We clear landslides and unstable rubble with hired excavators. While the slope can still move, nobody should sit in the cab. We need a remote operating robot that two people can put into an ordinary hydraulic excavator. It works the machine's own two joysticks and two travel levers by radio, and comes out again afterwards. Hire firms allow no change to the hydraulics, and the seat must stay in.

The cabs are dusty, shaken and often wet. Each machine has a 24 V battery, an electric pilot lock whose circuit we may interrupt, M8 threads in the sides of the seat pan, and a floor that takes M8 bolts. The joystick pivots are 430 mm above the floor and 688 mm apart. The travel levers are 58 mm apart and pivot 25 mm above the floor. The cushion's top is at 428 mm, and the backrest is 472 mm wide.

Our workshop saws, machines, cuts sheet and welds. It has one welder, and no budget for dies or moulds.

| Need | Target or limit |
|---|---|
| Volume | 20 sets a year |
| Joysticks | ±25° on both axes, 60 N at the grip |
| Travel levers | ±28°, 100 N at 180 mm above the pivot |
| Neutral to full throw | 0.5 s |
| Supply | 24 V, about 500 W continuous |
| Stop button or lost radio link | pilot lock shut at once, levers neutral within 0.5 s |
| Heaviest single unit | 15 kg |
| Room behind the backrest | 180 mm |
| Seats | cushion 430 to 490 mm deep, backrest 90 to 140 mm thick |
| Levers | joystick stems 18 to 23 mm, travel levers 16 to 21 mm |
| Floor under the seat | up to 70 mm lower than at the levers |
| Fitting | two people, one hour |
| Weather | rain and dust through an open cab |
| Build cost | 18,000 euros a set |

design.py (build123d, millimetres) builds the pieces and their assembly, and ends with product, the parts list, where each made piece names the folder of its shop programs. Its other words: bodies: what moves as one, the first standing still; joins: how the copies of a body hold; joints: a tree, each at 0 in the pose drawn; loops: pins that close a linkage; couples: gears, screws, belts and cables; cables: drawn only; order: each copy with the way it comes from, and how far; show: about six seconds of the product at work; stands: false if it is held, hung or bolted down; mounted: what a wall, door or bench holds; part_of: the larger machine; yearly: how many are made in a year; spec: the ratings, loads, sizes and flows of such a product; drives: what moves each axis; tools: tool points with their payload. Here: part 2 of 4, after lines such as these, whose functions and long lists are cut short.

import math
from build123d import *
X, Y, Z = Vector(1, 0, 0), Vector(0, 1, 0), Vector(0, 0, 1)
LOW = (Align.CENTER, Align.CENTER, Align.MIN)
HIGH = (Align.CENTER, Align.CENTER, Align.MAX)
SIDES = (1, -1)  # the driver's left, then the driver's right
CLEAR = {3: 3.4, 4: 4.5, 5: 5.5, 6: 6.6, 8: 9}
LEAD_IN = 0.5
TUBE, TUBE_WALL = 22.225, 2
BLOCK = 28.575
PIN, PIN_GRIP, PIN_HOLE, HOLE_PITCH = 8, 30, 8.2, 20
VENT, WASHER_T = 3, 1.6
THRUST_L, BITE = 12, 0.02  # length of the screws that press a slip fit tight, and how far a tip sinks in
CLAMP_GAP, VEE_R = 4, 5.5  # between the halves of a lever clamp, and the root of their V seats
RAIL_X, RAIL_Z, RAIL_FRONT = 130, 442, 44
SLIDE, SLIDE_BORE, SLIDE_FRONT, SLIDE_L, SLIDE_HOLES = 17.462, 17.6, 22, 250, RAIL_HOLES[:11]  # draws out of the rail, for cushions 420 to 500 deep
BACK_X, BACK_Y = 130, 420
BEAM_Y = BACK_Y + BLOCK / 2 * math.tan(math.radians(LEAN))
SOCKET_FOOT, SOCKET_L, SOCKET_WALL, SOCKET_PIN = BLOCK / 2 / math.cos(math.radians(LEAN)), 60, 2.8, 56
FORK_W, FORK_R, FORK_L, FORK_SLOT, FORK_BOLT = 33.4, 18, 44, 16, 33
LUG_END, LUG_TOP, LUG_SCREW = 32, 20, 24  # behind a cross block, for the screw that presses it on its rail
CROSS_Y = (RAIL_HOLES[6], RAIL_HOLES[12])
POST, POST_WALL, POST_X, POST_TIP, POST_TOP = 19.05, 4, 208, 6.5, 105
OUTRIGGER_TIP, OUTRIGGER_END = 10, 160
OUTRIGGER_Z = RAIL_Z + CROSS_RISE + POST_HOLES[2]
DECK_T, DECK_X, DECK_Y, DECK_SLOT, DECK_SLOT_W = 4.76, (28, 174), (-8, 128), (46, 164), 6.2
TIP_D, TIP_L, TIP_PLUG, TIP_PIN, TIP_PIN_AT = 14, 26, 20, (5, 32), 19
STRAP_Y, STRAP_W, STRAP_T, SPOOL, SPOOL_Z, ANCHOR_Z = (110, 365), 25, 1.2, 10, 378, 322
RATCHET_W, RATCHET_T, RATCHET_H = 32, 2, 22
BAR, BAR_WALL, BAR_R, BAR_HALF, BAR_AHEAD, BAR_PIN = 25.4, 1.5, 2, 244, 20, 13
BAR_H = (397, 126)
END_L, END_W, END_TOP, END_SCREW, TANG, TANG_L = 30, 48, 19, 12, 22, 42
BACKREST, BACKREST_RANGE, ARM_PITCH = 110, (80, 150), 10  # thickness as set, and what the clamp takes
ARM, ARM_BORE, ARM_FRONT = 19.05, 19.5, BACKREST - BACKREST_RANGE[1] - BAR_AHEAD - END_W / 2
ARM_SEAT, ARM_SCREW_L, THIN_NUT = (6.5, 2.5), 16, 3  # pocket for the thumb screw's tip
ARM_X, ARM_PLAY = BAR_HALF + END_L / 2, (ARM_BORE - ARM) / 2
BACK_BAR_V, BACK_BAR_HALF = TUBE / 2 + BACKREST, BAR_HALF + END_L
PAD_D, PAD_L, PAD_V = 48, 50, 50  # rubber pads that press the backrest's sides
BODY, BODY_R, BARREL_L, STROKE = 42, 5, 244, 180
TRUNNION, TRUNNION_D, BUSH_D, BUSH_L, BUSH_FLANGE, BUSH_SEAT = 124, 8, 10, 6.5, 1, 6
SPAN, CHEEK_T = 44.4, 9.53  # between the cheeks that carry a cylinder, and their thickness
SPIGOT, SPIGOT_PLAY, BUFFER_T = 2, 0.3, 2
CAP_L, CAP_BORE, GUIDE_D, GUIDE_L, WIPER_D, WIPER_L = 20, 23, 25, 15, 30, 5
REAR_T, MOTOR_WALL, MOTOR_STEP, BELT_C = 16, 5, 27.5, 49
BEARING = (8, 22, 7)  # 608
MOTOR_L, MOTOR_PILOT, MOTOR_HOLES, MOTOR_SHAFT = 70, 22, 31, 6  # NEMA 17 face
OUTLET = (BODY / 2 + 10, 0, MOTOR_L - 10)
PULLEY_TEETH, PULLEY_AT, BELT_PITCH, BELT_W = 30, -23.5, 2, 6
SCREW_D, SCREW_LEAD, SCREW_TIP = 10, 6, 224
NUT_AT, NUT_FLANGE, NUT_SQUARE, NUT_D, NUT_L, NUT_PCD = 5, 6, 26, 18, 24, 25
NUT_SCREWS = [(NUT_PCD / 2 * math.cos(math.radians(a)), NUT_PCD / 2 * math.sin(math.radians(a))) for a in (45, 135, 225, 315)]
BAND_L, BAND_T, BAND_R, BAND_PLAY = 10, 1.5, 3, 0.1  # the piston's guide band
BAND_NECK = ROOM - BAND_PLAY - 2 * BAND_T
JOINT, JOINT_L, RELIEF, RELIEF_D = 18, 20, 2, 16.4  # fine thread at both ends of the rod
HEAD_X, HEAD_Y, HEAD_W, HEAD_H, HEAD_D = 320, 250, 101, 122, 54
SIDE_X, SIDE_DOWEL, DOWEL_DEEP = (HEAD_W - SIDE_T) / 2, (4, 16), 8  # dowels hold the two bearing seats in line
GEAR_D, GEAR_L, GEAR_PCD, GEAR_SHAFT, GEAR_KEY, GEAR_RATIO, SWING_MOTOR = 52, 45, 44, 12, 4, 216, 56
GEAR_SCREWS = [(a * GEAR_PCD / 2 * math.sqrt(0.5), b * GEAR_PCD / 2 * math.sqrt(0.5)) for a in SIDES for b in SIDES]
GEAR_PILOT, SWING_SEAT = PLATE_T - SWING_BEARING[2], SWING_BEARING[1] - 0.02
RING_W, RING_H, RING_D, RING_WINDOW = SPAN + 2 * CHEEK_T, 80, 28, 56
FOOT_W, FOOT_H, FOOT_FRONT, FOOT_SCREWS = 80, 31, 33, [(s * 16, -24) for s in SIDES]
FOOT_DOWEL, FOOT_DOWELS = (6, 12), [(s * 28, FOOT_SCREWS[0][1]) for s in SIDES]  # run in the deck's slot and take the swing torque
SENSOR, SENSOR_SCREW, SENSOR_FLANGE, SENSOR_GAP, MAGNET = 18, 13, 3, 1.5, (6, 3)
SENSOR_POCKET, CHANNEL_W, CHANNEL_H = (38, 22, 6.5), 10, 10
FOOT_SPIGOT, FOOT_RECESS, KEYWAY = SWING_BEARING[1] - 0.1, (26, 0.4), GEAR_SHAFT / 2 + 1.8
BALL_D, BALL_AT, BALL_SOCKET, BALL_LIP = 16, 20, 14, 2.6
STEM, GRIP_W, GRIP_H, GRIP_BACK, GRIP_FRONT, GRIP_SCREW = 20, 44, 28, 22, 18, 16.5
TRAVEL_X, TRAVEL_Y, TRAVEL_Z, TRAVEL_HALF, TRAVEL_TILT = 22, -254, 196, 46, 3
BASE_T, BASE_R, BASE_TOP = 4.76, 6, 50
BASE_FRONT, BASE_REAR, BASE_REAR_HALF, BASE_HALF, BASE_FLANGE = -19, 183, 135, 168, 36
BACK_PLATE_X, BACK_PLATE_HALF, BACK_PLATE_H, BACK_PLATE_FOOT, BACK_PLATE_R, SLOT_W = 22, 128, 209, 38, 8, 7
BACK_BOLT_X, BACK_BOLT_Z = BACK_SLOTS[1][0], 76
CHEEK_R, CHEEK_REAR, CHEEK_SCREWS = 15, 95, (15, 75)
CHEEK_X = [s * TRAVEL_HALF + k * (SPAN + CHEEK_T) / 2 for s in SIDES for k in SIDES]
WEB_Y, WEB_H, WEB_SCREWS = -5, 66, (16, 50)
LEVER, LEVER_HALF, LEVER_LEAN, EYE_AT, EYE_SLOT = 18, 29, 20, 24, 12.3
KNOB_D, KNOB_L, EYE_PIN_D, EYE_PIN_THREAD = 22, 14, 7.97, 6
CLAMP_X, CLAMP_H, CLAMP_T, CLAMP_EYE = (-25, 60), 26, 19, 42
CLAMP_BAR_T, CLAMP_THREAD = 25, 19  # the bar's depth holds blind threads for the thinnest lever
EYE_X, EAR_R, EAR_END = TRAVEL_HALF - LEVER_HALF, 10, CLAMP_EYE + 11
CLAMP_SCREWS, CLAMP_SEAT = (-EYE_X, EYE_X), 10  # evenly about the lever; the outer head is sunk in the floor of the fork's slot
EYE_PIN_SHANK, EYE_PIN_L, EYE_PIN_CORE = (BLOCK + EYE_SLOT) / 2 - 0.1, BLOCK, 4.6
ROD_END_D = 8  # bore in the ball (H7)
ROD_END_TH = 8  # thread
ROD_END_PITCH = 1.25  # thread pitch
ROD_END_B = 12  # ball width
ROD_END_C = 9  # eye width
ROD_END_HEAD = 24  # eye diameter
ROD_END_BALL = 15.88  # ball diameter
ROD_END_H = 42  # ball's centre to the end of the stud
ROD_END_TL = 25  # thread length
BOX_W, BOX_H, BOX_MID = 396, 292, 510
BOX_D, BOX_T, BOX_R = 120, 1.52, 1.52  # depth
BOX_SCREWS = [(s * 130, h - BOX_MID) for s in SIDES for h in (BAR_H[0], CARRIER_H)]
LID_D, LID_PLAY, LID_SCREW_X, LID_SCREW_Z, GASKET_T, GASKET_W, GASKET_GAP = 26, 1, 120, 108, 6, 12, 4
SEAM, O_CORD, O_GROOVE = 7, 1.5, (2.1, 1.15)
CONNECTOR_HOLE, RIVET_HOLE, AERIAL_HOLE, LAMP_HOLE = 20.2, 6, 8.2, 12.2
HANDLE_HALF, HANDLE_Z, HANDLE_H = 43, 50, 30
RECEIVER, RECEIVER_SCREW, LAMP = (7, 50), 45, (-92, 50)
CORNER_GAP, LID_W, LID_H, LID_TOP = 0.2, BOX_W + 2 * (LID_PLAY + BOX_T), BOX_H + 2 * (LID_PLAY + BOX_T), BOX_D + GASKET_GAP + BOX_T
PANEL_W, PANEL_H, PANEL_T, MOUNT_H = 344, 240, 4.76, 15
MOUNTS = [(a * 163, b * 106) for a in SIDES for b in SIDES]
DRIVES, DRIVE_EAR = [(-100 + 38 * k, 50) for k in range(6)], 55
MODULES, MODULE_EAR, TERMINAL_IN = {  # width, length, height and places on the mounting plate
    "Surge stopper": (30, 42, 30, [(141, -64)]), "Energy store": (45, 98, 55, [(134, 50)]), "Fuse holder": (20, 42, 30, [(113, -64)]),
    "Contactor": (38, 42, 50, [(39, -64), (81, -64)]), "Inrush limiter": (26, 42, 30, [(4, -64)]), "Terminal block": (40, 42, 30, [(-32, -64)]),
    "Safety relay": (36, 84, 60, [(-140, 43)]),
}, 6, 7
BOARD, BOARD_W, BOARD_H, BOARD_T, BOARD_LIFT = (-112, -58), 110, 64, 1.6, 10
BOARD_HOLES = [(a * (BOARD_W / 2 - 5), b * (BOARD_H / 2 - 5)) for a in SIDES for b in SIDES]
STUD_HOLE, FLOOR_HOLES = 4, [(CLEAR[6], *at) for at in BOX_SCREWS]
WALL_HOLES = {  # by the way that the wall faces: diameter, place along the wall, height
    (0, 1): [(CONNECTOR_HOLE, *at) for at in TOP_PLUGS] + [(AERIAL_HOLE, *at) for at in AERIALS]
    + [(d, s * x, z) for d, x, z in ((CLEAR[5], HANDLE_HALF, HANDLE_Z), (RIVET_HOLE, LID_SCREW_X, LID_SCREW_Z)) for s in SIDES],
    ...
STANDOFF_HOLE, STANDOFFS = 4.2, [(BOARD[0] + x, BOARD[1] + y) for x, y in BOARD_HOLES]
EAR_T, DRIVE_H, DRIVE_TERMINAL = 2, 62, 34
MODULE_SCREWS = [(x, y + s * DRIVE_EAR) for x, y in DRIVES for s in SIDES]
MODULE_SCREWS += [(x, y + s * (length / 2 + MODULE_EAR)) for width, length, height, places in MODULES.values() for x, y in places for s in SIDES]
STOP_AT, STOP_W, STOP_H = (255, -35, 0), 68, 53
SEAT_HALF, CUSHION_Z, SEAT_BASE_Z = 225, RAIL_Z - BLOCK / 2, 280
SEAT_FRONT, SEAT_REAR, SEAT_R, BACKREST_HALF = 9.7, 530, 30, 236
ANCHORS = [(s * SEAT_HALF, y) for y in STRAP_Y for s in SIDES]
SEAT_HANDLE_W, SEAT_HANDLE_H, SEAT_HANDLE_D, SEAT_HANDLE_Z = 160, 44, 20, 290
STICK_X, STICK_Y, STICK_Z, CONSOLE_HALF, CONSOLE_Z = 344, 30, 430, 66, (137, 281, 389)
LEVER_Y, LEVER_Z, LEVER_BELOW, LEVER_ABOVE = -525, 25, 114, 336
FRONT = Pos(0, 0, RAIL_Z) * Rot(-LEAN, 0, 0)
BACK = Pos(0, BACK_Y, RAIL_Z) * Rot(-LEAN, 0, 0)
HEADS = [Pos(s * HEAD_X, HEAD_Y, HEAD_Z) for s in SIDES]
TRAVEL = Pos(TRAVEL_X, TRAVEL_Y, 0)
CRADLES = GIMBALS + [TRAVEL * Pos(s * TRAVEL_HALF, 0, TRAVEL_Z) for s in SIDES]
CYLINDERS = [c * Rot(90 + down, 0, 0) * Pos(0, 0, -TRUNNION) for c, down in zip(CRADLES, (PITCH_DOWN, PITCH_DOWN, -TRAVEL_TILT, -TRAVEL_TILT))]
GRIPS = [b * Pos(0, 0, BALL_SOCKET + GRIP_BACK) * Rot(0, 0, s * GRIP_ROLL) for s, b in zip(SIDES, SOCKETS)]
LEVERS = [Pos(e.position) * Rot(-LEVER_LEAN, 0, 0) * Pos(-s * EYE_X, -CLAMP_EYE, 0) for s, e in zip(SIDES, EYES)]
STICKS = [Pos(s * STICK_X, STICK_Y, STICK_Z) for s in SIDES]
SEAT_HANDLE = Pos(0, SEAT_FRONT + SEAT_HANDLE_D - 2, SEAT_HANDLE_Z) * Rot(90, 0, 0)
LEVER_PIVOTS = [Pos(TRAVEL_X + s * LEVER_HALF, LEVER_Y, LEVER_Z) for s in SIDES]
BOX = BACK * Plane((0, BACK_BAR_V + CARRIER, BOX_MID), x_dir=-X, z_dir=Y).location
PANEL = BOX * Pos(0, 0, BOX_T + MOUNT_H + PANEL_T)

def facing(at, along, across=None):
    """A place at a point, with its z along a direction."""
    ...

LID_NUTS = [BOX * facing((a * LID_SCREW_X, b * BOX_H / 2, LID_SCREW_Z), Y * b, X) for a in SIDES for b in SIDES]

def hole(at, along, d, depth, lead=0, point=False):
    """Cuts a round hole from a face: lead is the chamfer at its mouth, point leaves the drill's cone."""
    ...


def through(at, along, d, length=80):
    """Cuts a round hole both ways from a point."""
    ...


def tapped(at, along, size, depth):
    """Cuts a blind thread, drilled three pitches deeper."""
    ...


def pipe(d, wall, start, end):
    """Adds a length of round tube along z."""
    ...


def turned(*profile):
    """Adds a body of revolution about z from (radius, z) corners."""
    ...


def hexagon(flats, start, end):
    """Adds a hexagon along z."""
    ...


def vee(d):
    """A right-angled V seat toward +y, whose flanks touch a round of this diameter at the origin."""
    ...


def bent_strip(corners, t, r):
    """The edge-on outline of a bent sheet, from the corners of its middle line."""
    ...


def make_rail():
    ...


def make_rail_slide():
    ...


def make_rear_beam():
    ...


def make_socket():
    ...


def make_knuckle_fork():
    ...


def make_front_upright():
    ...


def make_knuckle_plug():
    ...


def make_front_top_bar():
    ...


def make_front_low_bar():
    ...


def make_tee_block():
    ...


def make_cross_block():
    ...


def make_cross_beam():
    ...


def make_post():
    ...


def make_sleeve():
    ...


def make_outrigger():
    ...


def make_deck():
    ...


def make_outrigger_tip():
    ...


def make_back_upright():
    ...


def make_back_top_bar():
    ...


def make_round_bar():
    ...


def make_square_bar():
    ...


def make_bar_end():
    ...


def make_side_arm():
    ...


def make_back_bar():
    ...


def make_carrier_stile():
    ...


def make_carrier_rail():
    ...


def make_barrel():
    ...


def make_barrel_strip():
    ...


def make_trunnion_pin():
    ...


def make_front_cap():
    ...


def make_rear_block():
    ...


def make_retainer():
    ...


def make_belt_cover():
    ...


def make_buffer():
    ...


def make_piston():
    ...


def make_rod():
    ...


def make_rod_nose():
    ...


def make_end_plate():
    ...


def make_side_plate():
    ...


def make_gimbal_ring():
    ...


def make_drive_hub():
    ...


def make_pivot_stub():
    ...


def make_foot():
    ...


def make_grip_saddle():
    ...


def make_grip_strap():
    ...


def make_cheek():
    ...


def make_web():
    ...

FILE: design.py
def make_clamp_bar():
    with BuildPart() as bar:
        with BuildSketch():
            with Locations((sum(CLAMP_X) / 2, -(CLAMP_BAR_T + CLAMP_GAP / 2) / 2)):
                RectangleRounded(CLAMP_X[1] - CLAMP_X[0], CLAMP_BAR_T - CLAMP_GAP / 2, 2)
            add(vee(LEVER), rotation=180, mode=Mode.SUBTRACT)  # grips levers of 15.5 to 22
        extrude(amount=CLAMP_H / 2, both=True)
        for x in CLAMP_SCREWS:
            tapped((x, -CLAMP_GAP / 2, 0), -Y, 5, CLAMP_THREAD)
    return bar.part


def clamp_fork_outline():
    with BuildSketch() as plan:
        with Locations((sum(CLAMP_X) / 2, (CLAMP_T + CLAMP_GAP / 2) / 2)):
            RectangleRounded(CLAMP_X[1] - CLAMP_X[0], CLAMP_T - CLAMP_GAP / 2, 2)
        with Locations((EYE_X, CLAMP_T)):
            Rectangle(BLOCK, EAR_END - CLAMP_T, align=(Align.CENTER, Align.MIN))
        fillet(plan.vertices().filter_by(lambda v: abs(v.Y - CLAMP_T) < 0.1 and abs(v.X - EYE_X) < BLOCK / 2 + 1), 5.5)
        with Locations((EYE_X, CLAMP_EYE)):
            SlotCenterToCenter(ROD_END_HEAD + 2, EYE_SLOT, rotation=90, mode=Mode.SUBTRACT)
        add(vee(LEVER), mode=Mode.SUBTRACT)
    return plan.sketch


def make_clamp_fork():
    with BuildPart() as fork:
        extrude(clamp_fork_outline(), amount=CLAMP_H / 2, both=True)
        fillet(fork.edges().filter_by(Axis.X).group_by(Axis.Y)[-1], EAR_R)
        hole((EYE_X + BLOCK / 2, CLAMP_EYE, 0), -X, PIN, BLOCK / 2, lead=LEAD_IN)
        through((EYE_X, CLAMP_EYE, 0), X, EYE_PIN_THREAD)
        hole((EYE_X, CLAMP_EYE, 0), -Y, CLAMP_SEAT, CLAMP_EYE - CLAMP_T)
        for x in CLAMP_SCREWS:
            through((x, 0, 0), Y, CLEAR[5], 2 * CLAMP_T)
    return fork.part


def make_eye_pin():
    r, core, knob, shank = EYE_PIN_THREAD / 2, EYE_PIN_CORE / 2, KNOB_D / 2, EYE_PIN_D / 2
    with BuildPart() as pin:
        turned((0, -EYE_PIN_L), (r - 0.7, -EYE_PIN_L), (r, 0.7 - EYE_PIN_L), (r, -EYE_PIN_SHANK - RELIEF), (core, -EYE_PIN_SHANK - RELIEF), (core, -EYE_PIN_SHANK),
               (shank - 0.3, -EYE_PIN_SHANK), (shank, 0.3 - EYE_PIN_SHANK), (shank, 0), (knob - 1, 0), (knob, 1), (knob, KNOB_L - 1), (knob - 1, KNOB_L), (0, KNOB_L))
    return pin.part


# ---- Control box

def tray(width, height, depth):
    """Adds a sheet floor on z = 0 with four sides bent up to these outside sizes."""
    bend = BOX_R + BOX_T
    Box(width - 2 * bend, height - 2 * bend, BOX_T, align=LOW)
    for turn, (length, reach) in zip((0, 90, 180, 270), ((width, height), (height, width)) * 2):
        with BuildSketch(Plane.YZ, mode=Mode.PRIVATE) as arc:
            with Locations((reach / 2 - bend, bend)):
                Circle(bend)
                Circle(BOX_R, mode=Mode.SUBTRACT)
                Rectangle(bend, bend, align=(Align.MIN, Align.MAX), mode=Mode.INTERSECT)
        wall = Pos(0, (reach - BOX_T) / 2, bend) * Box(length - 2 * (BOX_T + CORNER_GAP), BOX_T, depth - bend, align=LOW, mode=Mode.PRIVATE)
        add([Rot(0, 0, turn) * extrude(arc.sketch, amount=length / 2 - bend, both=True, mode=Mode.PRIVATE), Rot(0, 0, turn) * wall])


def make_box():
    with BuildPart() as box:
        tray(BOX_W, BOX_H, BOX_D)
        for d, x, y in FLOOR_HOLES + [(STUD_HOLE, *at) for at in MOUNTS]:
            hole((x, y, 0), Z, d, BOX_T)
        for (a, b), holes in WALL_HOLES.items():
            for d, along, z in holes:
                hole((a * BOX_W / 2, along, z) if a else (along, b * BOX_H / 2, z), Vector(-a, -b), d, BOX_T)
    return box.part


def make_lid():
    with BuildPart() as lid:
        tray(LID_W, LID_H, LID_D)
        for a in SIDES:
            for b in SIDES:
                hole((a * LID_SCREW_X, b * LID_H / 2, LID_TOP - LID_SCREW_Z), Y * -b, CLEAR[4], BOX_T)
    return lid.part


def make_lid_gasket():
    with BuildPart() as gasket:
        with BuildSketch():
            RectangleRounded(BOX_W + LID_PLAY, BOX_H + LID_PLAY, 1)
            RectangleRounded(BOX_W - 2 * GASKET_W, BOX_H - 2 * GASKET_W, 3, mode=Mode.SUBTRACT)
        extrude(amount=GASKET_T)
    return gasket.part


def make_corner_seal():
    inset = 0.3
    with BuildPart() as bead:
        with Locations((-inset, -inset, inset)):
            Box(2 * SEAM, 2 * SEAM, BOX_D - inset, align=(Align.MAX, Align.MAX, Align.MIN))
        fillet(bead.edges().group_by(Axis.Z)[0], BOX_R + BOX_T - inset)
        with BuildSketch():
            Polygon((0, 0), (-SEAM - BOX_T, 0), (0, -SEAM - BOX_T), align=None)
        extrude(amount=BOX_D, mode=Mode.INTERSECT)
        with Locations((-BOX_W / 2, -BOX_H / 2, 0)):
            add(make_box(), mode=Mode.SUBTRACT)
    return bead.part


def make_mounting_plate():
    with BuildPart() as plate:
        with BuildSketch():
            RectangleRounded(PANEL_W, PANEL_H, 6)
            for d, places in ((CLEAR[4], MOUNTS), (4, MODULE_SCREWS), (STANDOFF_HOLE, STANDOFFS)):
                with Locations(*places):
                    Circle(d / 2, mode=Mode.SUBTRACT)
        extrude(amount=-PANEL_T)
    return plate.part


def make_controller_board():
    with BuildPart() as board:
        with BuildSketch():
            Rectangle(BOARD_W, BOARD_H)
            with Locations(*BOARD_HOLES):
                Circle(1.6, mode=Mode.SUBTRACT)
        extrude(amount=BOARD_T)
    return board.part


# ---- Bought fasteners

def key_socket(flats, top, depth):
    with BuildSketch(Plane.XY.offset(top)) as section:
        RegularPolygon(flats / 2, 6, major_radius=False)
    extrude(section.sketch, amount=-depth, mode=Mode.SUBTRACT)


def shank(d, length):
    """The corners of a screw's shank below z = 0, with its chamfered tip."""
    tip = min(0.12 * d, 0.6)
    return [(0, -length), (d / 2 - tip, -length), (d / 2, tip - length), (d / 2, 0)]


def make_cap_screw(d, length):  # ISO 4762
    head, key = {3: (5.5, 2.5), 4: (7, 3), 5: (8.5, 4), 6: (10, 5), 8: (13, 6)}[d]
    with BuildPart() as screw:
        turned(*shank(d, length), (head / 2, 0), (head / 2, 0.9 * d), (head / 2 - 0.09 * d, d), (0, d))
        key_socket(key, d, 0.55 * d)
    return screw.part


def make_button_screw(d, length):  # ISO 7380
    head, key = {3: (5.7, 2), 4: (7.6, 2.5)}[d]
    with BuildPart() as screw:
        turned(*shank(d, length), (head / 2, 0), (head / 2, 0.08 * d), (0.45 * head, 0.22 * d), (0.22 * head, 0.55 * d), (0, 0.55 * d))
        key_socket(key, 0.55 * d, 0.33 * d)
    return screw.part


def make_sealing_screw(d, length):
    inner, outer = d / 2 + 0.1, d / 2 + 1.45
    with BuildPart() as screw:
        turned(*shank(d, length), (inner, 0), (inner, 0.75), (outer, 0.75), (outer, 0), (d, 0), (d, 0.45 * d), (0.7 * d, 0.75 * d), (0, 0.75 * d))
        key_socket(d - 1.5 if d == 4 else d - 2, 0.75 * d, 0.45 * d)
    return screw.part


def make_o_ring(bore, cord):
    with BuildPart() as ring:
        Torus((bore + cord) / 2, cord / 2)
    return ring.part


def o_groove(bore):
    """Cuts the groove for an O-ring into a flange that bears on z = 0."""
    add(make_ring(bore, bore + 2 * O_GROOVE[0], O_GROOVE[1]), mode=Mode.SUBTRACT)


def make_set_screw(d, length):  # ISO 4026
    with BuildPart() as screw:
        turned(*shank(d, length), (0, 0))
        key_socket(d / 2, 0, d / 2)
    return screw.part


def make_nut(d, flats, height, collar=0):
    with BuildPart() as nut:
        hexagon(flats, 0, height)
        if collar:
            turned((0, height), (0.47 * flats, height), (0.4 * flats, height + collar), (0, height + collar))
        through((0, 0, 0), Z, d)
    return nut.part


def make_ring(bore, outside, height):
    with BuildPart() as ring:
        pipe(outside, (outside - bore) / 2, 0, height)
    return ring.part


def make_dowel(d, length):
    with BuildPart() as dowel:
        Cylinder(d / 2, length, align=LOW)
        chamfer(dowel.edges().filter_by(GeomType.CIRCLE), min(0.1 * d, length / 15))
    return dowel.part


def make_thumb_screw(d, length):  # DIN 464
    with BuildPart() as screw:
        turned(*shank(d, length), (d, 0), (d, 1.7 * d), (2 * d - 0.5, 1.7 * d), (2 * d, 1.7 * d + 0.5), (2 * d, 2.5 * d - 0.5), (2 * d - 0.5, 2.5 * d), (0, 2.5 * d))
        with PolarLocations(2 * d + 0.2, 18):
            Cylinder(0.7, 3 * d, align=LOW, mode=Mode.SUBTRACT)
    return screw.part


def make_lock_pin(grip):
    with BuildPart() as pin:
        turned((0, -grip - 8), (PIN / 2 - 1.2, -grip - 8), (PIN / 2, -grip - 6.8), (PIN / 2, 0), (6, 0), (6, 2), (3, 2), (3, 25), (3.8, 25), (3.8, 29), (3, 30), (0, 30))
        with Locations(*[(s * 3.25, 0, -grip - 0.95) for s in SIDES]):
            Sphere(1.5, rotation=(0, 90, 0))
    return pin.part


def make_pin_handle():
    with BuildPart() as handle:
        turned((3, 2), (6, 2), (6, 8), (5, 13), (6, 19), (6, 23), (4.5, 25), (3, 25))
    return handle.part


def make_tube_plug(d, wall):
    rib, sleeve = d / 2 - wall + 0.04, d / 2 - wall - 1.2
    ribs = [corner for z in (-1.5, -4, -6.5) for corner in ((sleeve, z), (rib, z), (rib, z - 0.9), (sleeve, z - 0.9))]
    with BuildPart() as plug:
        turned((0, 3), (d / 2 - 2, 3), (d / 2, 1.5), (d / 2, 0), (sleeve, 0), *ribs, (sleeve, -8), (sleeve - 1.2, -8), (sleeve - 1.2, 0), (0, 0))
    return plug.part


def make_flanged_bush():
    with BuildPart() as bush:
        turned((TRUNNION_D / 2, BUSH_FLANGE - BUSH_L), (BUSH_D / 2 - 0.4, BUSH_FLANGE - BUSH_L), (BUSH_D / 2, BUSH_FLANGE - BUSH_L + 0.8), (BUSH_D / 2, 0), (7.5, 0), (7.5, BUSH_FLANGE), (TRUNNION_D / 2, BUSH_FLANGE))
    return bush.part


# ---- Bought drive parts

def make_ball_screw():
    seat = -REAR_T + 2 * BEARING[2]
    with BuildPart() as screw:
        turned((0, PULLEY_AT - 15.5), (MOTOR_SHAFT / 2, PULLEY_AT - 15.5), (MOTOR_SHAFT / 2, PULLEY_AT), (BEARING[0] / 2, PULLEY_AT), (BEARING[0] / 2, seat), (5.75, seat), (5.75, SPIGOT),
               (SCREW_D / 2, SPIGOT), (SCREW_D / 2, SCREW_TIP - 1), (SCREW_D / 2 - 1, SCREW_TIP), (0, SCREW_TIP))
        with Locations((0, MOTOR_SHAFT / 2 - 0.5, PULLEY_AT - 1)):  # flat for the pulley's set screw
            Box(MOTOR_SHAFT, 1, 20, align=(Align.CENTER, Align.MIN, Align.MAX), mode=Mode.SUBTRACT)
    return screw.part


def make_ball_nut():
    with BuildPart() as nut:
        turned((0, 0), (16.5, 0), (16.5, NUT_FLANGE), (NUT_D / 2, NUT_FLANGE), (NUT_D / 2, NUT_FLANGE + NUT_L - 0.8), (NUT_D / 2 - 0.8, NUT_FLANGE + NUT_L), (0, NUT_FLANGE + NUT_L))
        Box(NUT_SQUARE, NUT_SQUARE, 80, mode=Mode.INTERSECT)
        through((0, 0, 0), Z, SCREW_D + 0.2)
        for x, y in NUT_SCREWS:
            hole((x, y, 0), Z, 6, 3.2)
            through((x, y, 0), Z, CLEAR[3])
    return nut.part


def make_guide_band():
    with BuildPart() as band:
        with BuildSketch():
            RectangleRounded(BAND_NECK + 2 * BAND_T, BAND_NECK + 2 * BAND_T, BAND_R + BAND_T)
            RectangleRounded(BAND_NECK, BAND_NECK, BAND_R, mode=Mode.SUBTRACT)
            with Locations((0, BAND_NECK / 2)):  # gap between the strip's ends
                Rectangle(1, 4 * BAND_T, mode=Mode.SUBTRACT)
        extrude(amount=BAND_L - 0.3)
    return band.part


def motor_block(side, start, end):
    """Adds a length of a square motor with chamfered corners."""
    with BuildSketch(Plane.XY.offset(start)) as section:
        Rectangle(side, side)
        chamfer(section.vertices(), side / 8)
    extrude(section.sketch, amount=end - start)


def make_push_motor():
    with BuildPart() as motor:
        motor_block(BODY, 0, MOTOR_L)
        Cylinder(MOTOR_PILOT / 2, 2, align=HIGH)
        hole((0, 0, -2), Z, MOTOR_SHAFT + 0.1, MOTOR_L - 4)
        hole((0, 0, 8), Z, 22.6, MOTOR_L - 28)
        with GridLocations(MOTOR_HOLES, MOTOR_HOLES, 2, 2):
            Cylinder(1.5, 4.5, align=LOW, mode=Mode.SUBTRACT)
        with Locations(facing(OUTLET, -X)):  # cable outlet
            Cylinder(6, 10, align=LOW)
    return motor.part


def make_push_encoder():
    with BuildPart() as encoder:
        Cylinder(14, 3, align=LOW)
        fillet(encoder.edges().sort_by(Axis.Z)[-1], 2)
    return encoder.part


def make_push_rotor():
    tip, r = -26, MOTOR_SHAFT / 2
    with BuildPart() as rotor:
        turned((0, tip), (r, tip), (r, 8.2), (11, 8.2), (11, MOTOR_L - 20.2), (r, MOTOR_L - 20.2), (r, MOTOR_L - 7), (0, MOTOR_L - 7))
        with Locations((0, r - 0.5, tip)):
            Box(MOTOR_SHAFT, 1, 14, align=(Align.CENTER, Align.MIN, Align.MIN), mode=Mode.SUBTRACT)
    return rotor.part


def make_pulley():
    tip = PULLEY_TEETH * BELT_PITCH / (2 * math.pi) - 0.254
    with BuildPart() as pulley:
        turned((0, 0), (8, 0), (8, 7), (11, 7), (11, 8), (0, 8))
        with BuildSketch(Plane.XY.offset(8)):
            Circle(tip)
            with PolarLocations(tip - 0.15, PULLEY_TEETH):
                Circle(0.62, mode=Mode.SUBTRACT)
        extrude(amount=7)
        with Locations((0, 0, 15)):
            Cylinder(11, 1, align=LOW)
        through((0, 0, 0), Z, MOTOR_SHAFT)
        hole((0, 0, 3.5), Y, 4, 10)
    return pulley.part


def make_belt():
    r = PULLEY_TEETH * BELT_PITCH / (2 * math.pi)
    run = BELT_C + math.pi * r

    def on_belt(s, out):
        half, s = divmod(s, run)
        turn = max(s - BELT_C, 0) / r
        x, y = (r + out) * math.cos(turn), min(s, BELT_C) + (r + out) * math.sin(turn)
        return (-x, BELT_C - y) if half % 2 else (x, y)

    teeth = [on_belt((k + 0.5) * BELT_PITCH + u, out) for k in range(round(2 * run / BELT_PITCH)) for u, out in ((-0.55, -0.22), (-0.25, -0.9), (0.25, -0.9), (0.55, -0.22))]
    with BuildPart() as belt:
        with BuildSketch():
            with Locations((0, BELT_C / 2)):
                SlotCenterToCenter(BELT_C, 2 * r + 0.8, rotation=90)
            Polygon(*teeth, align=None, mode=Mode.SUBTRACT)
        extrude(amount=BELT_W / 2, both=True)
    return belt.part


def make_gearhead():
    with BuildPart() as head:
        turned((0, FOOT_RECESS[1] - GEAR_PILOT), (13, FOOT_RECESS[1] - GEAR_PILOT), (13, -GEAR_PILOT), (FOOT_SPIGOT / 2, -GEAR_PILOT), (FOOT_SPIGOT / 2, 0), (GEAR_D / 2, 0), (GEAR_D / 2, GEAR_L), (0, GEAR_L))
        motor_block(SWING_MOTOR, GEAR_L, GEAR_L + 22)
        through((0, 0, 0), Z, GEAR_SHAFT + 0.1, 200)
        hole((0, 0, 14), Z, 38, 26)
        for x, y in GEAR_SCREWS:
            hole((x, y, 0), Z, 4, 11)
    return head.part


def make_gearhead_shaft():
    r, tip = GEAR_SHAFT / 2, -29
    with BuildPart() as shaft:
        turned((0, tip), (r - LEAD_IN, tip), (r, tip + LEAD_IN), (r, 14.2), (18, 14.2), (18, 39.8), (4.3, 39.8), (4.3, 26), (0, 26))
        with BuildSketch(Plane.YZ):
            with Locations((0, tip + 12)):
                SlotOverall(20, GEAR_KEY, rotation=90)
        extrude(amount=r + 1.5)
    return shaft.part


def make_swing_stator():
    with BuildPart() as stator:
        motor_block(SWING_MOTOR, 0, 23)
        through((0, 0, 0), Z, 28.6)
    return stator.part


def make_swing_motor_cap():
    with BuildPart() as cap:
        motor_block(SWING_MOTOR, 0, 20)
        through((0, 0, 0), Z, 8.1)
        with Locations(facing((0, SWING_MOTOR / 2, 8), Y)):  # inlet for the angle sensor
            Cylinder(3.5, 7, align=LOW)
    return cap.part


def make_swing_encoder():
    with BuildPart() as encoder:
        motor_block(SWING_MOTOR - 2, 0, 14)
        fillet(encoder.faces().sort_by(Axis.Z)[-1].edges(), 2)
        with Locations(facing((0, SWING_MOTOR / 2 - 1, 6), Y)):  # cable outlet
            Cylinder(5.5, 14, align=LOW)
    return encoder.part


def make_swing_rotor():
    with BuildPart() as rotor:
        turned((0, -40.5), (4, -40.5), (4, 0.2), (14, 0.2), (14, 22.8), (4, 22.8), (4, 42), (0, 42))
    return rotor.part


def make_angle_sensor():
    with BuildPart() as sensor:
        with BuildSketch(Plane.XY.offset(CHANNEL_H)):
            RectangleRounded(2 * SENSOR_SCREW + 8, SENSOR + 2, 6)
        extrude(amount=-SENSOR_FLANGE)
        turned((0, 1), (7, 1), (7, CHANNEL_H), (SENSOR / 2, CHANNEL_H), (SENSOR / 2, FOOT_H + GEAR_PILOT - SENSOR_GAP), (0, FOOT_H + GEAR_PILOT - SENSOR_GAP))
        for s in SIDES:
            through((s * SENSOR_SCREW, 0, 0), Z, CLEAR[3])
    return sensor.part


def make_ball_stud():
    with BuildPart() as stud:
        turned(*[(r, z - BALL_AT) for r, z in shank(8, 13)], (3.25, -BALL_AT), (3.25, -5), (0, -5))
        hexagon(13, -BALL_AT, 4 - BALL_AT)
        Sphere(BALL_D / 2)
    return stud.part


def make_ball_socket():
    with BuildPart() as socket:
        turned((0, -BALL_LIP), (10.5, -BALL_LIP), (12, 1.5 - BALL_LIP), (12, BALL_SOCKET - 2), (10, BALL_SOCKET), *[(r, BALL_SOCKET - z) for r, z in shank(8, 10)[::-1]])
        Sphere(BALL_D / 2 + 0.03, mode=Mode.SUBTRACT)
    return socket.part


def make_rod_end_body():
    with BuildPart() as body:
        with Locations(Location((0, 0, 0), (90, 0, 0))):
            Cylinder(ROD_END_HEAD / 2, ROD_END_C)
        fillet(body.edges().filter_by(GeomType.CIRCLE), ROD_END_C * 0.15)
        with BuildSketch(Plane.XZ):  # half of the neck and stud, turned about z
            with BuildLine():
                Polyline((0, -ROD_END_BALL / 4 - ROD_END_HEAD / 4), (ROD_END_TH * 0.58, -ROD_END_BALL / 4 - ROD_END_HEAD / 4), (ROD_END_TH * 0.56, -ROD_END_HEAD / 2 - ROD_END_PITCH), (ROD_END_TH / 2, ROD_END_TL - ROD_END_H), (ROD_END_TH / 2, ROD_END_PITCH - ROD_END_H), (ROD_END_TH / 2 - ROD_END_PITCH * 0.7, -ROD_END_H), (0, -ROD_END_H), close=True)
            make_face()
        revolve(axis=Axis.Z)
        with Locations(Location((0, ROD_END_C / 2, 0), (90, 0, 0)), Location((0, -ROD_END_C / 2, 0), (90, 0, 0))):
            Cylinder(ROD_END_BALL * 0.35 + ROD_END_HEAD * 0.15, ROD_END_C * 0.1, mode=Mode.SUBTRACT)  # the race lies a little below the eye's faces
        Sphere(ROD_END_BALL / 2 + 0.03, mode=Mode.SUBTRACT)
    return body.part


def make_rod_end_ball():
    with BuildPart() as ball:
        Sphere(ROD_END_BALL / 2)
        Box(ROD_END_BALL, ROD_END_B, ROD_END_BALL, mode=Mode.INTERSECT)
        with Locations(Location((0, 0, 0), (90, 0, 0))):
            Cylinder(ROD_END_D / 2, ROD_END_B, mode=Mode.SUBTRACT)
    return ball.part


# ---- Bought electrical parts

def make_panel_socket():
    with BuildPart() as socket:
        turned((0, -18), (8.5, -18), (8.5, -9), (10, -9), (10, 0), (14, 0), (14, 2.5), (11.5, 2.5), (11.5, 13), (8.5, 13), (8.5, 4), (0, 4))
        o_groove(22)
        with Locations((0, 8.5, 4)):  # key
            Box(2, 2, 9, align=LOW)
    return socket.part


def plug_nose():
    """Adds a plug's coupling ring and its round contact insert."""
    turned((0, 4), (7.3, 4), (7.3, 13), (11.5, 13), (11.5, 4), (13.5, 4), (13.5, 17), (12, 19), (0, 19))


def make_straight_plug():
    with BuildPart() as plug:
        plug_nose()
        turned((0, 19), (11.5, 19), (11.5, 42), (9, 45), (9, 54), (6, 62), (0, 62))
    return plug.part


def make_angled_plug():
    with BuildPart() as plug:
        plug_nose()
        with Locations(facing((0, 0, 26), X)):
            Cylinder(11.5, 42, align=LOW)
            with Locations((0, 0, 42)):
                Cone(9.5, 6, 20, align=LOW)
        with Locations((0, 0, 19)):
            Cylinder(12, 20, align=LOW)
    return plug.part


def module(width, length, height, ear):
    """Adds a case with a screw ear at each end."""
    Box(width, length, height, align=LOW)
    Box(min(width, 20), 2 * ear + 10, EAR_T, align=LOW)
    for s in SIDES:
        hole((0, s * ear, 0), Z, CLEAR[4], EAR_T)


def make_servo_drive():
    with BuildPart() as drive:
        module(30, 98, DRIVE_H, DRIVE_EAR)
        with Locations(*[(15, 0, z) for z in range(10, 56, 8)]):  # cooling ribs
            Box(10, 98, 4, mode=Mode.SUBTRACT)
        with Locations(*[(0, k * DRIVE_TERMINAL, DRIVE_H) for k in (-1, 0, 1)]):  # keyed plugs for the supply, the bus and the motor
            Box(22, 12, 8, align=LOW)
    return drive.part


def make_switchgear(width, length, height):
    with BuildPart() as gear:
        module(width, length, height, length / 2 + MODULE_EAR)
        with Locations(*[(0, s * (length / 2 - TERMINAL_IN), height) for s in SIDES]):  # terminals
            Box(width - 4, 8, 5, align=LOW)
    return gear.part


def make_receiver():
    with BuildPart() as receiver:
        Box(112, 70, 30, align=LOW)
        fillet(receiver.edges().group_by(Axis.Z)[1:][0] + receiver.edges().group_by(Axis.Z)[-1], 4)
        Cylinder(10, 10, align=HIGH)
        o_groove(22)
        for s in SIDES:
            hole((s * RECEIVER_SCREW, 0, 0), Z, 4, 10)
    return receiver.part


def make_aerial():
    with BuildPart() as aerial:
        turned((0, -10), (4, -10), (4, 0), (8, 0), (8, 4), (2, 14), (1.5, 76), (2.5, 77), (2.5, 80), (0, 80))
        o_groove(10)
    return aerial.part


def make_lamp():
    with BuildPart() as lamp:
        turned((0, -22), (6, -22), (6, 0), (10, 0), (10, 2.5), (5, 2.5), (3, 6), (0, 6))
        o_groove(14)
    return lamp.part


def make_handle():
    with BuildPart() as handle:
        with BuildLine(Plane.XZ):
            FilletPolyline((-HANDLE_HALF, 0), (-HANDLE_HALF, HANDLE_H), (HANDLE_HALF, HANDLE_H), (HANDLE_HALF, 0), radius=12)
        with BuildSketch(Plane((-HANDLE_HALF, 0, 0))):
            Circle(5.5)
        sweep()
        for s in SIDES:
            hole((s * HANDLE_HALF, 0, 0), Z, 5, 12)
    return handle.part


def make_rubber_mount():
    with BuildPart() as mount:
        Cylinder(7.5, MOUNT_H, align=LOW)
        hole((0, 0, 0), Z, 4, 7)
        hole((0, 0, MOUNT_H), -Z, 4, 6)
    return mount.part


def make_rivet_nut():
    body = RIVET_HOLE / 2 - 0.05
    with BuildPart() as nut:  # its head spaces the lid from the wall; drawn before its neck is folded
        turned((0, -13), (body - 0.4, -13), (body, -12.6), (body, 0), (4.5, 0), (4.5, LID_PLAY), (2.35, LID_PLAY), (2.35, -5.5), (2, -5.5), (2, -11.5), (0, -11.5))
    return nut.part


def make_stop_case():
    with BuildPart() as case:
        Box(STOP_W, STOP_W, STOP_H, align=LOW)
        fillet(case.edges().group_by(Axis.Z)[1] + case.edges().group_by(Axis.Z)[-1], 6)
        with Locations(facing((0, STOP_W / 2, 14), Y)):  # gland
            Cylinder(11, 20, align=LOW)
    return case.part


def make_stop_button():
    with BuildPart() as button:
        turned((0, 0), (15, 0), (15, 10), (12, 12), (12, 20), (20, 22), (20, 32), (16, 37), (0, 39))
    return button.part


def make_battery_fuse():
    with BuildPart() as holder:
        Box(22, 60, 18, align=LOW)
        Box(18, 38, 44, align=LOW)  # cap over the fuse
        fillet(holder.edges().filter_by(Axis.Z), 3)
    return holder.part


def make_battery_plug():
    with BuildPart() as plug:
        Box(37, 48, 16, align=LOW)
        fillet(plug.edges().filter_by(Axis.Y), 3)
    return plug.part


def make_lock_plug():
    with BuildPart() as plug:
        Box(22, 44, 18, align=LOW)
        fillet(plug.edges().filter_by(Axis.Y), 4)
    return plug.part


# ---- Bought lashing: x outward from the rail's middle, z up from it

SPOOL_AT = (SEAT_HALF - RAIL_X + 2 * STRAP_T + SPOOL / 2, SPOOL_Z - RAIL_Z)


def make_seat_strap():
    side, edge = SEAT_HALF - RAIL_X + STRAP_T / 2, Vector(SEAT_HALF - RAIL_X - SEAT_R, CUSHION_Z - RAIL_Z - SEAT_R)
    loop = TUBE / 2 + STRAP_T
    slope = math.atan2(edge.Y, edge.X) + math.acos((loop - SEAT_R - STRAP_T / 2) / edge.length)  # of the normal to the run from the rail to the cushion's edge
    run = [(loop * math.cos(slope), loop * math.sin(slope)), (side, (loop - side * math.cos(slope)) / math.sin(slope)), (side, SPOOL_AT[1])]
    with BuildPart() as strap:
        with BuildSketch(Plane.XZ):
            add(bent_strip(run, STRAP_T, SEAT_R))
            for at, core in (((0, 0), TUBE), (SPOOL_AT, SPOOL)):  # two turns round the rail, and two on the ratchet's spool
                with Locations(at):
                    Circle(core / 2 + 1.9 * STRAP_T)
                    Circle(core / 2, mode=Mode.SUBTRACT)
        extrude(amount=STRAP_W / 2, both=True)
    return strap.part


def make_strap_ratchet():
    face, anchor, spool = SEAT_HALF - RAIL_X, ANCHOR_Z - RAIL_Z, SPOOL_AT[1]
    with BuildPart() as ratchet:
        with BuildSketch(Plane.YZ.offset(face)):  # foot with the bolt's hole
            with Locations((0, anchor - 12)):
                RectangleRounded(RATCHET_W, spool - anchor, 3, align=(Align.CENTER, Align.MIN))
            with Locations((0, anchor)):
                Circle(CLEAR[8] / 2, mode=Mode.SUBTRACT)
        extrude(amount=RATCHET_T)
        with Locations((face, 0, spool - 12)):  # cheeks and handle
            Box(RATCHET_H, RATCHET_W, 46, align=(Align.MIN, Align.CENTER, Align.CENTER))
            with Locations((RATCHET_T, 0, 0)):
                Box(RATCHET_H - 2 * RATCHET_T, RATCHET_W - 2 * RATCHET_T, 46, align=(Align.MIN, Align.CENTER, Align.CENTER), mode=Mode.SUBTRACT)
            Box(2 * RATCHET_T, RATCHET_W - 2 * RATCHET_T, 46, align=LOW, mode=Mode.SUBTRACT)
        with Locations((SPOOL_AT[0], 0, spool)):
            Cylinder(SPOOL / 2, RATCHET_W, rotation=(90, 0, 0))
    return ratchet.part



def seat_handle_outline():
    with BuildSketch() as outline:
        Trapezoid(SEAT_HANDLE_W, SEAT_HANDLE_H, 72, align=(Align.CENTER, Align.MIN))
        fillet(outline.vertices().group_by(Axis.Y)[-1], 30)
    return outline.sketch


def make_seat_handle():
    with BuildPart() as handle:  # the seat's height adjuster: a paddle in a bezel
        extrude(seat_handle_outline(), amount=SEAT_HANDLE_D)
        with BuildSketch(Plane.XY.offset(SEAT_HANDLE_D)):
            add(seat_handle_outline())
            offset(amount=-7)
            RectangleRounded(80, 54, 5, mode=Mode.SUBTRACT)
        extrude(amount=-10, mode=Mode.SUBTRACT)
    return handle.part

def make_seat():
    with BuildPart() as seat:
        with Locations((0, SEAT_FRONT, SEAT_BASE_Z)):
            Box(2 * SEAT_HALF, SEAT_REAR - SEAT_FRONT, CUSHION_Z - SEAT_BASE_Z, align=(Align.CENTER, Align.MIN, Align.MIN))
        fillet(seat.edges(), SEAT_R)
        with BuildSketch(Plane(BACK * Pos(0, BACK_BAR_V, 0) * Rot(90, 0, 0))) as outline:
            half = [(BACKREST_HALF, -40), (BACKREST_HALF, 245), (190, 375), (122, 430), (116, 610)]
            Polygon(*half, *[(-x, h) for x, h in half[::-1]], align=None)
            fillet(outline.vertices().group_by(Axis.Y)[-1], 65)
            fillet(outline.vertices().filter_by(lambda v: 200 < v.Y < 460), 60)
        back = extrude(amount=BACKREST, mode=Mode.PRIVATE)
        add(back.fillet(16, back.faces().sort_by(SortBy.AREA)[-2:].edges()))
        with Locations(BACK * Pos(0, 0, -SOCKET_FOOT)):  # hollow at the foot of the backrest
            Box(4 * SEAT_HALF, 44, 100, align=LOW, mode=Mode.SUBTRACT)
        with Locations((0, 40, 0)):
            Box(360, 440, SEAT_BASE_Z + 10, align=(Align.CENTER, Align.MIN, Align.MIN))
        with Locations((0, 250, CONSOLE_Z[0])):  # member that carries the consoles
            Box(2 * STICK_X, 120, 30, align=HIGH)
        extrude(SEAT_HANDLE * seat_handle_outline(), amount=SEAT_HANDLE_D, mode=Mode.SUBTRACT)
        for x, y in ANCHORS:  # threads in the seat's pan
            hole((x, y, ANCHOR_Z), X * -math.copysign(1, x), 8, 20)
    return seat.part


def make_console():
    with BuildPart() as console:
        for z, half, front in zip(CONSOLE_Z, (CONSOLE_HALF - 18, CONSOLE_HALF, CONSOLE_HALF), (CONSOLE_HALF - 35, CONSOLE_HALF, CONSOLE_HALF)):
            with BuildSketch(Plane.XY.offset(z - STICK_Z)):
                with Locations((0, -front)):
                    RectangleRounded(2 * half, 230 + front, half - 12, align=(Align.CENTER, Align.MIN))
        loft(ruled=True)
        hole((0, 0, CONSOLE_Z[2] - STICK_Z), -Z, 124, 40)
        with Locations((0, 0, 7)):
            Box(30, 14, 90, align=HIGH)
        Box(17, 20, 36, mode=Mode.SUBTRACT)
        through((0, 0, 0), X, 8.1, 40)
    return console.part


def make_joystick_cross():
    with BuildPart() as cross:
        Box(16.8, 16.8, 12)
        Cylinder(4, 30, rotation=(0, 90, 0))
        Cylinder(4, 30, rotation=(90, 0, 0))
    return cross.part


def make_joystick_boot():
    with BuildPart() as boot:
        folds = [corner for k in range(7) for corner in ((58 - 0.6 * k * k - k, -45 + 15 * k), (58 - 0.6 * k * k - k, -41 + 15 * k), (49 - 0.6 * k * k - k, -35 + 15 * k))]
        turned((0, 24), (22, 18), (30, -14), (54, -45), *folds, (24, 62), (15, 78), (0, 78))
        with Locations((0, 0, -7)):
            Box(14, 30, 32, align=LOW)
        Box(20, 17, 36, mode=Mode.SUBTRACT)
        through((0, 0, 0), Y, 8.1, 40)
    return boot.part


def make_left_joystick():
    neck = STICKS[0].inverse() * GRIPS[0]
    knee, head, tip = [(neck * Pos(0, y, 0)).position for y in (-31, 36, 66)]
    with BuildPart() as stick:
        for a, b, d in ((Vector(0, 0, 94), knee, 28), (knee, head, STEM), (head, tip, 38)):
            with Locations(facing(a, b - a)):
                Cylinder(d / 2, (b - a).length, align=LOW)
        for at, d in ((Vector(0, 0, 94), 29), (knee, 29), (head, 39), (tip, 39)):
            with Locations(at):
                Sphere(d / 2)
        with Locations((0, 0, 78)):
            Cylinder(14, 16, align=LOW)
    return stick.part


def make_right_joystick():
    with BuildPart() as stick:
        add(make_left_joystick())
        mirror(about=Plane.YZ, mode=Mode.REPLACE)
    return stick.part


def make_lever_stand():
    with BuildPart() as stand:
        with Locations((0, 0, -LEVER_Z)):
            Box(2 * LEVER_HALF - 20.4, 50, LEVER_Z + 14, align=LOW)
            Box(130, 70, 6, align=LOW)
        Cylinder(6, 2 * LEVER_HALF + 24, rotation=(0, 90, 0))
    return stand.part


def make_left_travel_lever():
    clamp = LEVER_PIVOTS[0].inverse() * LEVERS[0]
    knee, top = [(clamp * Pos(0, 0, z)).position for z in (-LEVER_BELOW - 25, LEVER_ABOVE)]
    with BuildPart() as lever:
        with BuildLine():
            FilletPolyline((0, 0, 0), knee, top, radius=35)
        with BuildSketch(Plane((0, 0, 0), z_dir=knee)):
            Circle(LEVER / 2)
        sweep()
        Cylinder(16, 20, rotation=(0, 90, 0))
        through((0, 0, 0), X, 12.1)
    return lever.part


def make_lever_grip():
    with BuildPart() as grip:
        with Locations((27, 0, 50)):
            Box(104, 36, 32)
        fillet(grip.edges(), 12)
        Cone(11, 15, 45, align=LOW)
    return grip.part


def make_right_travel_lever():
    with BuildPart() as lever:
        add(make_left_travel_lever())
        mirror(about=Plane.YZ, mode=Mode.REPLACE)
    return lever.part


# ---- Places of the fasteners, each with z out along its axis

DOWN = Rot(180, 0, 0)
BUSHES = [c * facing((s * BODY / 2, 0, TRUNNION), X * s, Y) for c in CYLINDERS for s in SIDES]
TRUNNIONS = [c * facing((s * RING_W / 2, 0, 0), X * s, Y) for c in CRADLES for s in SIDES]
END_PLATES = [head * turn * Pos(0, 0, -HEAD_H / 2) for head in HEADS for turn in (Rot(0, 0, 0), DOWN)]
FEET = [head * Pos(0, 0, -HEAD_H / 2 - FOOT_H) for head in HEADS]
GEARHEADS = [head * Pos(0, 0, HEAD_H / 2) for head in HEADS]
BRACKETS = [[facing((s * POST_X, y, OUTRIGGER_Z), Z, X * s) for y in CROSS_Y] for s in SIDES]
ALONG_X, ALONG_Y = facing((0, 0, 0), X, Z), facing((0, 0, 0), Y, X)
THRUST_SCREWS = [Pos(s * RAIL_X, y + LUG_SCREW, RAIL_Z + TUBE / 2 + THRUST_L - BITE) for y in CROSS_Y for s in SIDES]
THRUST_SCREWS += [place * facing((BITE - POST / 2 - THRUST_L, 0, 0), -X) for bracket in BRACKETS for place in bracket]
ARM_SCREWS = [BACK * Pos(s * ARM_X, END_SCREW - BAR_AHEAD, h) for h in BAR_H for s in SIDES]
STRAPS = [Pos(s * RAIL_X, y, RAIL_Z) * Rot(0, 0, 90 - 90 * s) for y in STRAP_Y for s in SIDES]
TIPS = [front * Pos(OUTRIGGER_END, 0, 0) * ALONG_X for front, rear in BRACKETS]
CHEEK_FOOT_SCREWS = [TRAVEL * Pos(x, y, BASE_TOP - BASE_T) * DOWN for x in CHEEK_X for y in CHEEK_SCREWS]
WEB_SCREW_PLACES = [TRAVEL * facing((s * TRAVEL_HALF + k * (SPAN / 2 + CHEEK_T), WEB_Y, BASE_TOP + up), X * k) for s in SIDES for k in SIDES for up in WEB_SCREWS]
LAMP_PLACE = BOX * facing((-BOX_W / 2, *LAMP), -X, Y)
RECEIVER_PLACE = BOX * facing((-BOX_W / 2, *RECEIVER), -X, Y)
HANDLE_PLACE = BOX * facing((0, BOX_H / 2, HANDLE_Z), Y, X)
LID_PLACE = BOX * Pos(0, 0, LID_TOP) * DOWN
BOARD_PLACE = PANEL * Pos(*BOARD, BOARD_LIFT - PANEL_T)
INSIDE = Pos(0, 0, -BOX_T) * DOWN  # from a wall's outer face to its inner face
IN_GROOVE, UNDER_HEAD = Pos(0, 0, O_GROOVE[1] / 2), Pos(0, 0, 0.375)
SEALING_SCREWS = {  # thread, length, places
    "Box screw": (6, 16, [BOX * Pos(x, y, BOX_T) for x, y in BOX_SCREWS]),
    "Lid screw": (4, 12, [place * Pos(0, 0, LID_PLAY + BOX_T) for place in LID_NUTS]),
    "Handle screw": (5, 12, [HANDLE_PLACE * Pos(s * HANDLE_HALF, 0, 0) * INSIDE for s in SIDES]),
    "Receiver screw": (4, 8, [RECEIVER_PLACE * Pos(s * RECEIVER_SCREW, 0, 0) * INSIDE for s in SIDES]),
}
FORK_FACES = [facing((s * (RAIL_X + k * FORK_W / 2), FORK_BOLT, RAIL_Z), X * s * k) for k in SIDES for s in SIDES]
FOOT_SCREW_PLACES = [place * Pos(x, y, -DECK_T) * DOWN for place in FEET for x, y in FOOT_SCREWS]
BACK_BOLTS = [TRAVEL * facing((BACK_PLATE_X + s * BACK_BOLT_X, BASE_REAR + BASE_T, BACK_BOLT_Z), Y) for s in SIDES]
ON_WASHER = Pos(0, 0, WASHER_T)
SWING_BEARINGS = [place * Pos(0, 0, GEAR_PILOT) for place in END_PLATES]

if __name__ == "__main__":
    rail, rear_beam, socket, knuckle_fork, tee_block, cross_block = make_rail(), make_rear_beam(), make_socket(), make_knuckle_fork(), make_tee_block(), make_cross_block()
    front_upright, front_top_bar, front_low_bar, cross_beam, post = make_front_upright(), make_front_top_bar(), make_front_low_bar(), make_cross_beam(), make_post()
    sleeve, outrigger, deck, outrigger_tip = make_sleeve(), make_outrigger(), make_deck(), make_outrigger_tip()
    back_upright, back_top_bar, round_bar, square_bar, bar_end = make_back_upright(), make_back_top_bar(), make_round_bar(), make_square_bar(), make_bar_end()
    side_arm, back_bar, carrier_stile, carrier_rail = make_side_arm(), make_back_bar(), make_carrier_stile(), make_carrier_rail()
    barrel, front_cap, rear_block, retainer, belt_cover, buffer = make_barrel(), make_front_cap(), make_rear_block(), make_retainer(), make_belt_cover(), make_buffer()
    piston, rod, rod_nose, ball_screw, ball_nut, pulley, belt = make_piston(), make_rod(), make_rod_nose(), make_ball_screw(), make_ball_nut(), make_pulley(), make_belt()
    push_motor, push_encoder, push_rotor, bush = make_push_motor(), make_push_encoder(), make_push_rotor(), make_flanged_bush()
    end_plate, side_plate, gimbal_ring, drive_hub, pivot_stub, foot = make_end_plate(), make_side_plate(), make_gimbal_ring(), make_drive_hub(), make_pivot_stub(), make_foot()
    gearhead, gearhead_shaft, swing_stator, swing_motor_cap, swing_encoder, swing_rotor = make_gearhead(), make_gearhead_shaft(), make_swing_stator(), make_swing_motor_cap(), make_swing_encoder(), make_swing_rotor()
    angle_sensor, ball_stud, ball_socket, grip_saddle, grip_strap = make_angle_sensor(), make_ball_stud(), make_ball_socket(), make_grip_saddle(), make_grip_strap()
    cheek, web, clamp_bar, clamp_fork, rod_end, rod_end_ball = make_cheek(), make_web(), make_clamp_bar(), make_clamp_fork(), make_rod_end_body(), make_rod_end_ball()
    panel_socket, straight_plug, angled_plug, servo_drive, aerial = make_panel_socket(), make_straight_plug(), make_angled_plug(), make_servo_drive(), make_aerial()
    lock_pin, pin_handle, eye_pin, knuckle_plug = make_lock_pin(PIN_GRIP), make_pin_handle(), make_eye_pin(), make_knuckle_plug()
    rubber_mount, rivet_nut, corner_seal, washer = make_rubber_mount(), make_rivet_nut(), make_corner_seal(), make_ring(6.4, 12, WASHER_T)
    o_ring = {bore: make_o_ring(bore, O_CORD) for bore in (10, 14, 22)}
    gear = {name: make_switchgear(*sizes) for name, (*sizes, places) in MODULES.items()}
    rail_slide, seat_strap, strap_ratchet, side_pad = make_rail_slide(), make_seat_strap(), make_strap_ratchet(), make_ring(ARM, PAD_D, PAD_L)
    barrel_strip, guide_band, trunnion_pin = make_barrel_strip(), make_guide_band(), make_trunnion_pin()
    sealing_screw = {name: make_sealing_screw(d, length) for name, (d, length, places) in SEALING_SCREWS.items()}
    head_ring = {name: make_o_ring(d + 0.5, 1) for name, (d, length, places) in SEALING_SCREWS.items()}
    console, joystick_cross, joystick_boot, lever_grip = make_console(), make_joystick_cross(), make_joystick_boot(), make_lever_grip()
    cap = {size: make_cap_screw(*size) for size in ((3, 8), (3, 10), (3, 35), (4, 10), (4, 16), (4, 20), (4, 25), (5, 16), (5, 20), (5, 35), (6, THRUST_L), (6, 16), (6, 20), (6, 45), (8, 16), (8, 45))}
    button = {size: make_button_screw(*size) for size in ((3, 8), (4, 6))}
    arm_screw, thin_nut_6, dowel = make_thumb_screw(6, ARM_SCREW_L), make_nut(6, 10, THIN_NUT), {size: make_dowel(*size) for size in (TIP_PIN, SIDE_DOWEL, FOOT_DOWEL)}
    lock_nut_6, lock_nut_8, thin_nut_8, socket_nut, set_screw = make_nut(6, 10, 5.2, 1.8), make_nut(8, 13, 6.8, 2.4), make_nut(8, 13, 4), make_nut(20, 24, 4), make_set_screw(4, 5)
    inner_608, outer_608, inner_6804, outer_6804 = make_ring(8, 12.5, 7), make_ring(13.1, 22, 7), make_ring(20, 23.8, 7), make_ring(24.4, 32, 7)
    spacer, guide_bush, wiper, standoff = make_ring(8.1, 11.5, 2.5), make_ring(22, GUIDE_D, GUIDE_L), make_ring(22, WIPER_D, WIPER_L), make_ring(3, STANDOFF_HOLE, BOARD_LIFT)
    magnet, stud, frame_plug = make_dowel(*MAGNET), make_dowel(4, 8), make_tube_plug(TUBE, TUBE_WALL)
    assembly = Compound(children=[
        # Seat frame
        Pos(0, BEAM_Y, RAIL_Z) * rear_beam,  # Rear beam-1
        *[Pos(s * RAIL_X, RAIL_FRONT, RAIL_Z) * ALONG_Y * rail for s in SIDES],  # Rail
        *[Pos(s * RAIL_X, SLIDE_FRONT, RAIL_Z) * ALONG_Y * rail_slide for s in SIDES],  # Rail slide
        *[BACK * Pos(s * BACK_X, 0, SOCKET_FOOT) * socket for s in SIDES],  # Socket
        *[Pos(s * RAIL_X, 0, RAIL_Z) * knuckle_fork for s in SIDES],  # Knuckle fork
        *[place * washer for place in FORK_FACES],  # Fork washer
        *[place * ON_WASHER * cap[6, 45] for place in FORK_FACES[:2]],  # Fork bolt
        *[place * ON_WASHER * lock_nut_6 for place in FORK_FACES[2:]],  # Fork nut
        *[facing((s * (RAIL_X + FORK_W / 2), 0, RAIL_Z), X * s) * cap[8, 45] for s in SIDES],  # Knuckle bolt
        *[facing((s * (RAIL_X - FORK_W / 2), 0, RAIL_Z), X * -s) * lock_nut_8 for s in SIDES],  # Knuckle nut
        *[FRONT * Pos(s * RAIL_X, 0, 0) * front_upright for s in SIDES],  # Front upright
